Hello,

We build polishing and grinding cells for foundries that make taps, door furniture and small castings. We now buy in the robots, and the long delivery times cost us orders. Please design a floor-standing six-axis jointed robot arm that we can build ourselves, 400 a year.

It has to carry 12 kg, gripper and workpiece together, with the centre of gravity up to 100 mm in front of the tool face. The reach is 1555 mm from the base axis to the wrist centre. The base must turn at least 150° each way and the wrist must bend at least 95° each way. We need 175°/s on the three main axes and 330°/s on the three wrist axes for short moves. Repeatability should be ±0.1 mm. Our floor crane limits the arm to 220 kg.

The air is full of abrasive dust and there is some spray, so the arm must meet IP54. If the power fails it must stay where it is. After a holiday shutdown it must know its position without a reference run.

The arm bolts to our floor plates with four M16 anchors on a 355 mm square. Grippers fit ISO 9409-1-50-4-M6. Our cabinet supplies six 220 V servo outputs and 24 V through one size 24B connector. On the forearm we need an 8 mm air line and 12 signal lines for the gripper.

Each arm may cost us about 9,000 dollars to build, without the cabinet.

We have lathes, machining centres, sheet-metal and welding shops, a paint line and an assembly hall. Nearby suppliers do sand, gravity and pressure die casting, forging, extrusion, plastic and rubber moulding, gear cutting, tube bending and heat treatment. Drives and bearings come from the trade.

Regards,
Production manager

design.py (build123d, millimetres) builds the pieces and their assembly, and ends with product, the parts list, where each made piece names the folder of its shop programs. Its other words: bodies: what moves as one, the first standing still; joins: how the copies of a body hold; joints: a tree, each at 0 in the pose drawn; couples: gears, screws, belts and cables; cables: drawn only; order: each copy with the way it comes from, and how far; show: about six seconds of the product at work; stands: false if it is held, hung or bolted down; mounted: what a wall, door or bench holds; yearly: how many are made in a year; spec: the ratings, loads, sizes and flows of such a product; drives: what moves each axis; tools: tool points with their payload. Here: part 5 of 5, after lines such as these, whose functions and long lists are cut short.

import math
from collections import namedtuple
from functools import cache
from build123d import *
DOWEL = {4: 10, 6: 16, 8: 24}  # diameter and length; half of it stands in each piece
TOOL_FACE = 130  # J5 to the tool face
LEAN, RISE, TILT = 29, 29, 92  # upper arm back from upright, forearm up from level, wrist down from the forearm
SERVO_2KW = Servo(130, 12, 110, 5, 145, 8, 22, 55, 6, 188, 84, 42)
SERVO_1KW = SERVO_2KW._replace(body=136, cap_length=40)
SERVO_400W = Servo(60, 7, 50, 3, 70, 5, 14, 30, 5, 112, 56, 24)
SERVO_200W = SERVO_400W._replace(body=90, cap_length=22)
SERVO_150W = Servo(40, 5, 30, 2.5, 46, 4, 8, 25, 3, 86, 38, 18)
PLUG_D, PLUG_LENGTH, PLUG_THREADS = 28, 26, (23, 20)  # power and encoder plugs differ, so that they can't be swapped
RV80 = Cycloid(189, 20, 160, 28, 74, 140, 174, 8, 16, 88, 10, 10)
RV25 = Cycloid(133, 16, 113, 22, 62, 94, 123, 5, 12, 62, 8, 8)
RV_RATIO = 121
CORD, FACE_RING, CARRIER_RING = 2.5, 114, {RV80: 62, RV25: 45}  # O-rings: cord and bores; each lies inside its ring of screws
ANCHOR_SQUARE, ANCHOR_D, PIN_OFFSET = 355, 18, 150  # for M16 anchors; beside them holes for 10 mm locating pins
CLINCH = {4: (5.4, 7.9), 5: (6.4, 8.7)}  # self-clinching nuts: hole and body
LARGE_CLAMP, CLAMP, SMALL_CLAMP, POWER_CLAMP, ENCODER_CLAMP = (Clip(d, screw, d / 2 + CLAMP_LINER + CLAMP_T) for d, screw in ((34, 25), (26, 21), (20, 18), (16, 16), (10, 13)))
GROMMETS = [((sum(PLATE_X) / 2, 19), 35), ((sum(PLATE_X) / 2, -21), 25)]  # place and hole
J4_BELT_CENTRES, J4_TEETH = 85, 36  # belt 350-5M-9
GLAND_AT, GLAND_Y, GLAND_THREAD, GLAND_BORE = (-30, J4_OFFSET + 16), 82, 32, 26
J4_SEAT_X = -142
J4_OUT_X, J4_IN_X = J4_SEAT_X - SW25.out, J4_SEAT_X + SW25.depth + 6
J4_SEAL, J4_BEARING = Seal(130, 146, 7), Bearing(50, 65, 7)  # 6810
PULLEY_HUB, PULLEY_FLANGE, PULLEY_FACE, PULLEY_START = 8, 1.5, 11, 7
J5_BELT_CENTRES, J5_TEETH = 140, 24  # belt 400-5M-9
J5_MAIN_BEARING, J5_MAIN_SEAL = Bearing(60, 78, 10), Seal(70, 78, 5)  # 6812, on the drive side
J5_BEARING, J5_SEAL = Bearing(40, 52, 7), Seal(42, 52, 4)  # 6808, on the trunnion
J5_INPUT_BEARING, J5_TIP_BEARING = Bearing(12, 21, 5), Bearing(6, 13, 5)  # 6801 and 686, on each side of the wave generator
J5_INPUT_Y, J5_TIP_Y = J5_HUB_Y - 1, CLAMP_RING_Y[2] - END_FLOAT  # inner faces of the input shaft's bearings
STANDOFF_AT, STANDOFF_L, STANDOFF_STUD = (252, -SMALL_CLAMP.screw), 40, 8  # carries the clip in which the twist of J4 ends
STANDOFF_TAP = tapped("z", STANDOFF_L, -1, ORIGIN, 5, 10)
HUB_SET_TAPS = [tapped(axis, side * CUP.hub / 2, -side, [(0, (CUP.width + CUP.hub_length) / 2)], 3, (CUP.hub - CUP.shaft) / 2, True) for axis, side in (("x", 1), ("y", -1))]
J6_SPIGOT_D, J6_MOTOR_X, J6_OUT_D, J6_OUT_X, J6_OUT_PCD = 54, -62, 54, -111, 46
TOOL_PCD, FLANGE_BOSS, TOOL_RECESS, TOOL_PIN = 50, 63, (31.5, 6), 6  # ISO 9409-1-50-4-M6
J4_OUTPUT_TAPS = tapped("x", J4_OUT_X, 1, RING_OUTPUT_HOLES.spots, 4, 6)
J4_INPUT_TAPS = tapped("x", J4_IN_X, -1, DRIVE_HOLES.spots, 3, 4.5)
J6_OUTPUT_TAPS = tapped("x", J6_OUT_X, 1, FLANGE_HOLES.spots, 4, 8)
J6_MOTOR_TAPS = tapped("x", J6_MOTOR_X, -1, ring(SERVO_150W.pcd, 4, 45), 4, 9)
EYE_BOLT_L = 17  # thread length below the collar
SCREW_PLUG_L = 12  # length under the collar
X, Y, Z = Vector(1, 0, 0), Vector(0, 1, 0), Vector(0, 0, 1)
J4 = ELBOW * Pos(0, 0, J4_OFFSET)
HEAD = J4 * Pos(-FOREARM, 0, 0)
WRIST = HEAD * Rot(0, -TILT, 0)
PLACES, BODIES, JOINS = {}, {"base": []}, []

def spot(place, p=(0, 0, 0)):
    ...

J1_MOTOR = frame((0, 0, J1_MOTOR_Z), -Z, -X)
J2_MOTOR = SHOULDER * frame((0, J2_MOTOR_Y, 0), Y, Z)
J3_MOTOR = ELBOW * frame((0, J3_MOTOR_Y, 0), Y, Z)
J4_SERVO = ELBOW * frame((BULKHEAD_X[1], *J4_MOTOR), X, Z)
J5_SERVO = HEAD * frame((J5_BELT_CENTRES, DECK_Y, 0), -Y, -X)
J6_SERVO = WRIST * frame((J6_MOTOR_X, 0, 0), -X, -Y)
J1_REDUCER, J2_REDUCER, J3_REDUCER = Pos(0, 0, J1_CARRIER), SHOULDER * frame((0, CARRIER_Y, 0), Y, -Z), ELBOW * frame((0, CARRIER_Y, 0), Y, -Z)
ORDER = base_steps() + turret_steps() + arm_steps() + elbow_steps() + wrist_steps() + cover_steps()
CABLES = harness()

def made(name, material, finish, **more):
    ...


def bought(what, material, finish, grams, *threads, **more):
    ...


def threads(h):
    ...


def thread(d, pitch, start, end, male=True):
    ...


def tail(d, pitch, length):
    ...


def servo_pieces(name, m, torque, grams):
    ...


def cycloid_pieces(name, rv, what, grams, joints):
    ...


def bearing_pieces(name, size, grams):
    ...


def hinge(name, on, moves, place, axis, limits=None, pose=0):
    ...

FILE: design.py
def drive(joint, motor, k, rated, peak, speed):
    return {"joint": joint, "by": [f"{motor} stator-{k}", f"{motor} rotor-{k}"], "rated": rated, "peak": peak, "speed": speed, "brake": True}


def geared(follows, joint, ratio, *between):
    return {"follows": follows, "drive": joint, "ratio": ratio, "between": between, "unit": True}


WHITE, BLUE = "white paint", "#1f62b8 plastic"
J4_UNIT = "strain wave reducer with hollow shaft and crossed roller bearing, size 25, 50 to 1, 39 N m, 258 N m of tilt, 29 mm through"
J5_UNIT = "strain wave reducer, cup component set 20, 80 to 1, 34 N m"
J6_UNIT = "strain wave reducer, gearhead 17 with crossed roller bearing, 50 to 1, 16 N m"
GLAND = "multi-cable gland M32 x 1.5, nylon, with a slit insert for eight leads, IP66"
TERMINAL = "crimp ring terminal M5, blue, 1.5-2.5 mm2"
CONNECTOR = "heavy-duty connector 24B, bulkhead housing with six modules, 400 V: earth, 9 contacts of 40 A, 29 of 10 A, 42 for signals"

product = {
    "name": "Six-axis polishing arm, 12 kg, 1555 mm",
    "yearly": 400,
    "pieces": {
        **made("Base", "ductile iron", WHITE),
        **made("Turret", "ductile iron", WHITE),
        **made("Upper arm", "ductile iron", WHITE),
        **made("Elbow housing", "aluminium A356", WHITE),
        **made("Elbow lid", "aluminium A356", WHITE),
        **made("Forearm", "aluminium A356", WHITE),
        **made("Wrist body", "aluminium A356", WHITE),
        **made("Turret hub", "steel C45", "blackened steel"),
        **made("J4 ring", "aluminium 6061-T6", WHITE),
        **made("J4 drive pulley", "aluminium 6061-T6", "aluminium"),
        **made("Cable sleeve", "aluminium 6061-T6", "aluminium"),
        **made("J5 pulley", "aluminium 6061-T6", "aluminium"),
        **made("J5 trunnion", "steel C45", "blackened steel"),
        **made("J5 sleeve", "steel C45", "blackened steel"),
        **made("J5 clamp ring", "steel C45", "blackened steel"),
        **made("J5 input cap", "steel C45", "blackened steel"),
        **made("J5 input shaft", "alloy steel 42CrMo4", "blackened steel"),
        **made("Trunnion shim", "stainless steel 304", "stainless steel"),
        **made("Tool flange", "alloy steel 42CrMo4", "blackened steel"),
        **made("Elbow stop", "mild steel S235", WHITE),
        **made("Shoulder stop", "mild steel S235", WHITE),
        **made("Wrist cover", "ABS", BLUE),
        **made("Connector box", "steel DC01", WHITE),
        **made("Box strip", "steel DC01", WHITE),
        **made("Box frame", "mild steel S235", WHITE),
        **made("Cell hatch", "steel DC01", WHITE),
        **made("Gland plate", "steel DC01", WHITE),
        **made("Loop bracket", "steel DC01", "zinc steel"),
        **made("Belt guard", "steel DC01", "zinc steel"),
        **made("Foot clip", "steel DC01", WHITE),
        **made("Cable plate", "steel DC01", "black paint"),
        **made("Arm cover", "steel DC01", WHITE),
        **made("Zero mark", "stainless steel 304", "stainless steel"),
        **made("J4 motor plate", "mild steel S235", "zinc steel"),
        **made("J5 motor plate", "mild steel S235", "zinc steel"),
        **made("Stop pad", "TPU", "light grey rubber"),
        **made("Cover gasket", "foam", "light grey rubber"),  # closed-cell
        **made("Box gasket", "foam", "light grey rubber"),  # closed-cell, self-adhesive
        **made("Lid gasket", "rubber NBR", "light grey rubber"),
        **made("Hatch gasket", "rubber NBR", "light grey rubber"),
        **made("Gland gasket", "rubber NBR", "light grey rubber"),
        **servo_pieces("2 kW motor", SERVO_2KW, 6.4, 9500),
        **servo_pieces("1 kW motor", SERVO_1KW, 3.2, 6800),
        **servo_pieces("400 W motor", SERVO_400W, 1.27, 1700),
        **servo_pieces("200 W motor", SERVO_200W, 0.64, 1250),
        **servo_pieces("150 W motor", SERVO_150W, 0.48, 560),
        **cycloid_pieces("Main reducer", RV80, "cycloidal reducer with output seal, size 80N, 121 to 1, 784 N m", 9300, ("J1", "J2")),
        **cycloid_pieces("Elbow reducer", RV25, "cycloidal reducer with output seal, size 25N, 121 to 1, 245 N m", 3800, ("J3",)),
        "J4 reducer housing": bought(J4_UNIT, "alloy steel", "grey steel", 1430),
        "J4 reducer output": bought(J4_UNIT, "bearing steel", "bright steel", 420, threads(J4_OUTPUT_TAPS)),
        "J4 reducer input": bought(J4_UNIT, "alloy steel", "bright steel", 200, threads(J4_INPUT_TAPS)),
        "J5 circular spline": bought(J5_UNIT, "cast iron", "grey steel", 130),
        "J5 flexspline": bought(J5_UNIT, "alloy steel", "bright steel", 56),
        "J5 wave generator": bought(J5_UNIT, "bearing steel", "bright steel", 84, *map(threads, HUB_SET_TAPS)),
        "Friction shim": bought("diamond-coated friction shim 32 x 16 x 0.2, with 8 holes on 24", "steel", "grey steel", 0.8),
        "J6 reducer housing": bought(J6_UNIT, "alloy steel", "grey steel", 440, threads(J6_MOTOR_TAPS)),
        "J6 reducer output": bought(J6_UNIT, "bearing steel", "bright steel", 240, threads(J6_OUTPUT_TAPS)),
        "J6 reducer input": bought(J6_UNIT, "alloy steel", "bright steel", 60),
        **bearing_pieces("J4 bearing", J4_BEARING, 52),
        **bearing_pieces("J5 bearing", J5_BEARING, 33),
        **bearing_pieces("J5 main bearing", J5_MAIN_BEARING, 104),
        **bearing_pieces("J5 input bearing", J5_INPUT_BEARING, 6),
        **bearing_pieces("J5 tip bearing", J5_TIP_BEARING, 2.7),
        **{f"{joint} motor pulley": bought(f"timing pulley HTD 5M, {teeth} teeth, 9 mm belt, bore 14, keyway", "aluminium 6061", "aluminium", grams, thread(4, 0.7, (9.3, 0, PULLEY_HUB / 2), (14, 0, PULLEY_HUB / 2), False))
           for joint, teeth, grams in (("J4", J4_TEETH, 95), ("J5", J5_TEETH, 45))},
        "J4 belt": bought("timing belt round-tooth 5 mm, 9 wide, endless, 350 long, 70 teeth", "rubber", "black rubber", 11, flexible=True),
        "J5 belt": bought("timing belt round-tooth 5 mm, 9 wide, endless, 400 long, 80 teeth", "rubber", "black rubber", 12, flexible=True),
        "Input seal": bought("rotary shaft seal 35 x 52 x 7, type A, fkm", "rubber FKM", "black rubber", 18),
        "J4 seal": bought("rotary shaft seal 130 x 146 x 7, type A, fkm", "rubber FKM", "black rubber", 50),
        "J5 main seal": bought("rotary shaft seal 70 x 78 x 5, narrow type G, nitrile", "rubber NBR", "black rubber", 9),
        "J5 seal": bought("rotary shaft seal 42 x 52 x 4, narrow type G, nitrile", "rubber NBR", "black rubber", 5),
        **{f"O-ring {d}": {"bought": f"ORING {d}x{CORD}", "material": "rubber NBR"} for d in (FACE_RING, *CARRIER_RING.values())},
        **{f"Grommet {hole}": bought(f"slit multi-cable grommet for a {hole} mm hole, 2 mm panel", "rubber", "black rubber", 6, flexible=True) for _, hole in GROMMETS},
        "Main connector": bought(CONNECTOR, "aluminium", "grey paint", 240),
        "Connector gasket": bought(CONNECTOR, "rubber NBR", "black rubber", 4),
        "Connector insert": bought(CONNECTOR, "PC", "light grey plastic", 170),
        "Motor plug": bought("circular power plug, keyed, 6 pins, with coupling nut M23 x 1, 250 V, 23 A steady, 35 A peak", "aluminium", "black paint", 45, thread(PLUG_THREADS[0], 1, (0, 0, 0), (0, 0, 11), False)),
        "Encoder plug": bought("circular signal plug, keyed, 10 pins, shielded, with coupling nut M20 x 1, 30 V", "aluminium", "black paint", 45, thread(PLUG_THREADS[1], 1, (0, 0, 0), (0, 0, 11), False)),
        "Small power plug": bought("rectangular power and brake plug, keyed, latching, side entry, 6 pins, 250 V, 5 A steady, 15 A peak", "PA6", "black plastic", 6),
        "Small encoder plug": bought("rectangular signal plug, keyed, latching, side entry, 7 pins, shielded, 30 V", "PA6", "grey plastic", 3),
        "Small plug": bought("rectangular plug, keyed, latching, 2 pins, 30 V, 1 A", "PA6", "black plastic", 1),
        "J6 power coupling": bought("in-line plug and socket M12, M-coded, 6 pins, 630 V, 8 A", "PA6", "black plastic", 26),
        "J6 encoder coupling": bought("in-line plug and socket M8, 8 pins, shielded, 30 V", "PA6", "grey plastic", 9),
        "User socket": bought("circular panel socket, 12 pins, M16 x 1, with O-ring and cap, IP67, 30 V, 1.5 A", "brass", "black plastic", 30, tail(16, 1, 14)),
        "Air fitting": bought("push-in bulkhead fitting M14 x 1, 8 mm tube, 10 bar", "brass", "nickel", 24, tail(14, 1, 18)),
        "Panel nut": bought("panel nut M14 x 1", "brass", "nickel", 4, thread(14, 1, (0, 0, 0), (0, 0, 4), False)),
        "Harness gland": bought(GLAND, "PA6", "black plastic", 20, tail(GLAND_THREAD, 1.5, 10)),
        "Gland insert": bought(GLAND, "rubber NBR", "black rubber", 5),
        "Gland nut": bought("lock nut M32 x 1.5 for a gland, nylon", "PA6", "black plastic", 4, thread(GLAND_THREAD, 1.5, (0, 0, 0), (0, 0, 6), False)),
        "Guard bush": bought("snap bushing for a 32 mm hole, 2 mm panel, bore 28.3, nylon", "PA6", "black plastic", 1.2, flexible=True),
        "Standoff": bought("male-female hexagon standoff M5 x 40 + 8, 8 across flats, brass", "brass", "nickel", 18, tail(5, 0.8, STANDOFF_STUD), threads(STANDOFF_TAP)),
        "Backup cell": bought("lithium cell ER26500, 3.6 V, 8.5 Ah, primary, with PTC fuse, blocking diode and leads", "steel", "blue plastic", 55),
        **{name: bought(f"cushioned loop clamp {clip.d} mm, steel band 12 wide, M5 hole {clip.screw} from the axis", "steel", "zinc steel", grams)
           for name, clip, grams in (("Large clamp", LARGE_CLAMP, 15), ("Clamp", CLAMP, 12), ("Small clamp", SMALL_CLAMP, 9), ("J6 power clamp", POWER_CLAMP, 8), ("J6 encoder clamp", ENCODER_CLAMP, 6))},
        "Earth terminal": bought(TERMINAL, "copper, tinned", "tin", 0.76),
        "Earth sleeve": bought(TERMINAL, "pvc", "blue plastic", 0.09),
        "Earth washer": bought("serrated lock washer DIN 6798 A 5.3", "spring steel", "zinc steel", 0.3),
        "Gear washer": bought("bonded seal M6, 6.7 x 11 x 1, nitrile, 400 bar", "mild steel S235", "zinc steel", 0.4),
        "Stud washer": bought("bonded seal M5, 5.7 x 10 x 1, nitrile", "mild steel S235", "zinc steel", 0.4),
        "Sealing ring": bought("flat sealing ring DIN 7603 14 x 18 x 1.5, aluminium", "aluminium", "aluminium", 0.4),
        "Eye bolt": bought("eye bolt DIN580 M10, 230 kg, steel C15E, zinc-plated", "forged steel C15E", "zinc steel", 93, tail(10, 1.5, EYE_BOLT_L)),
        "Grease plug": bought("taper grease plug M10 x 1, hexagon socket 5", "mild steel S235", "zinc steel", 4, tail(10, 1, 8)),
        "Sight plug": bought("screw plug DIN908 M14x1.5, steel, hexagon socket 6", "mild steel S235", WHITE, 18, thread(14, 1.5, (0, 0, -2.25), (0, 0, -SCREW_PLUG_L))),
        "Snap ring": bought("flat snap ring SW 50 for a shaft, 1.5 thick, groove 48.5 x 1.6", "spring steel", "blackened spring steel", 4, flexible=True),
        "Felt seal": bought("self-adhesive felt strip 5 x 3, oiled, 1120 long", "felt", "light grey felt", 4),
        "Circlip": bought("shaft circlip DIN 471 9 x 1, groove 8.6 x 1.1", "spring steel", "blackened spring steel", 0.3, flexible=True),
        "Key": bought("parallel key DIN6885 A 3 x 3 x 8, steel C45", "steel C45", "bright steel", 0.5),
        **{name: {"bought": f"ISO2338 {d}x{DOWEL[d]}"} for name, d in (("Dowel 4", 4), ("Dowel", 6), ("Dowel 8", 8))},
        **{f"Clinch nut M{d}": {"bought": f"CLINCH M{d}"} for d in CLINCH},
        "Hub screw": {"bought": "ISO4026 M3x5"},
        "Set screw": {"bought": "ISO4026 M4x5"},
        "Duct plug": {"bought": "ISO4026 M8x8"},
        **{f"Lock nut M{d}": {"bought": f"ISO10511 M{d}"} for d in (4, 5)},
        # The bright cap screws are coated with zinc flake, which doesn't embrittle them.
        **{name: {"bought": "ISO4762 " + name.split()[-1], "finish": "blackened steel" if "M8" in name else "zinc steel"} for name in PLACES if name.startswith("Screw")},
        **{name: {"bought": "ISO7380 " + name.split()[-1], "finish": "zinc steel"} for name in PLACES if name.startswith("Button screw")},
    },
    "bodies": BODIES,
    "joins": JOINS,
    "joints": [
        hinge("J1", "base", "turret", J1_REDUCER, Z, (-168, 168)),
        hinge("J2", "turret", "upper arm", J2_REDUCER, -Z, (-170, 75), -90 - LEAN),
        hinge("J3", "upper arm", "elbow", J3_REDUCER, -Z, (40, 265), 180 + LEAN - RISE),
        hinge("J4", "elbow", "forearm", J4 * Pos(J4_OUT_X, 0, 0), -X, (-180, 180)),
        hinge("J5", "forearm", "wrist", HEAD, -Y, (-108, 108), TILT),
        hinge("J6", "wrist", "flange", WRIST * Pos(J6_OUT_X, 0, 0), -X, (-360, 360)),
        hinge("J1 rotor", "turret", "J1 rotor", J1_MOTOR, -Z),
        hinge("J2 rotor", "turret", "J2 rotor", J2_MOTOR, -Z),
        hinge("J3 rotor", "elbow", "J3 rotor", J3_MOTOR, -Z),
        hinge("J4 input", "elbow", "J4 input", J4 * Pos(J4_SEAT_X, 0, 0), -X),
        hinge("J4 rotor", "elbow", "J4 rotor", J4_SERVO, -Z),
        hinge("J5 input", "forearm", "J5 input", HEAD * Pos(0, J5_INPUT_Y, 0), -Y),
        hinge("J5 rotor", "forearm", "J5 rotor", J5_SERVO, Z),
        hinge("J6 rotor", "wrist", "J6 rotor", J6_SERVO, Z),
    ],
    "couples": [
        geared("J1 rotor", "J1", RV_RATIO - 1, "J1 input gear-1", "Main reducer carrier-1"),  # this motor turns with the carrier
        geared("J2 rotor", "J2", RV_RATIO, "J2 input gear-1", "Main reducer carrier-2"),
        geared("J3 rotor", "J3", -RV_RATIO, "J3 input gear-1", "Elbow reducer carrier-1"),
        geared("J4 input", "J4", -50, "J4 reducer input-1", "J4 reducer output-1"),
        {"follows": "J4 rotor", "drive": "J4 input", "between": ["J4 motor pulley-1", "J4 drive pulley-1"], "belt": "J4 belt-1"},
        geared("J5 input", "J5", -80, "J5 wave generator-1", "J5 flexspline-1"),
        {"follows": "J5 rotor", "drive": "J5 input", "between": ["J5 motor pulley-1", "J5 pulley-1"], "belt": "J5 belt-1"},
        geared("J6 rotor", "J6", -50, "J6 reducer input-1", "J6 reducer output-1"),
    ],
    # Each rating is the lesser of the reducer's own and the motor's torque times the ratio, at 85% (cycloidal) or 70% (strain wave).
    "drives": [
        drive("J1", "2 kW motor", 1, 650, 1950, 197),
        drive("J2", "2 kW motor", 2, 650, 1950, 197),
        drive("J3", "1 kW motor", 1, 245, 612, 197),
        drive("J4", "400 W motor", 1, 39, 98, 600),
        drive("J5", "200 W motor", 1, 34, 74, 375),
        drive("J6", "150 W motor", 1, 16, 34, 600),
    ],
    "tools": [{"on": "Tool flange-1", "at": spot(WRIST, (-TOOL_FACE, 0, 0)), "payload_kg": 12}],
    # The cabinet is left out. Through the main connector it supplies:
    #   six servo stages, 0 to 220 V three-phase: 11 A (33 A peak) for J1 and J2, 6 A (18) for J3, 2.8 A (8.4) for J4, 1.6 A (4.8) for J5 and J6;
    #     each motor has its own power lead, with four cores of 1.5 mm2 (J1 to J3) or 0.5 mm2 (J4 to J6), one of them earth;
    #   24 V, 3.5 A for the six brakes, each on its own output and on two more cores of its motor's power lead;
    #   5 V, 1 A for the six encoders, each on its own shielded lead; two 3.6 V cells in the box keep their counts;
    #   12 user lines, 30 V, 1.5 A, to the socket on the forearm. The 8 mm air tube has a fitting of its own at each end.
    #   earth, by a lead each to the box, the base and the upper arm; the other links have it from the motors that are screwed to them.
    # The motors of J4 to J6 are sealed in, and lose their heat through their flanges and the aluminium castings.
    # The stop buttons on cabinet and pendant open two channels that cut all six stages and drop the brakes.
    "cables": CABLES,
    "order": ORDER,
    "show": [
        {"move": {"J1": -25, "J2": 58, "J3": 12, "J5": -43}, "seconds": 1.4},
        {"move": {"J1": 25, "J6": 300}, "seconds": 1.2},
        {"move": {"J2": 66, "J3": -3, "J5": -36}, "seconds": 0.4},
        {"move": {"J1": -25, "J6": -300}, "seconds": 1.3},
        {"move": {"J1": 0, "J2": 30, "J3": 10, "J4": 110, "J5": -130, "J6": 0}, "seconds": 1.1},
        {"move": {"J2": 0, "J3": 0, "J4": 0, "J5": 0}, "seconds": 1},
    ],
    "stands": False,
    "mounted": ["Base-1"],
    "spec": {"grams": 196000, "ip": 54, "mates": [["Tool flange-1", f"PCD {TOOL_PCD}"], ["Base-1", f"holes {ANCHOR_SQUARE}"]]},
}
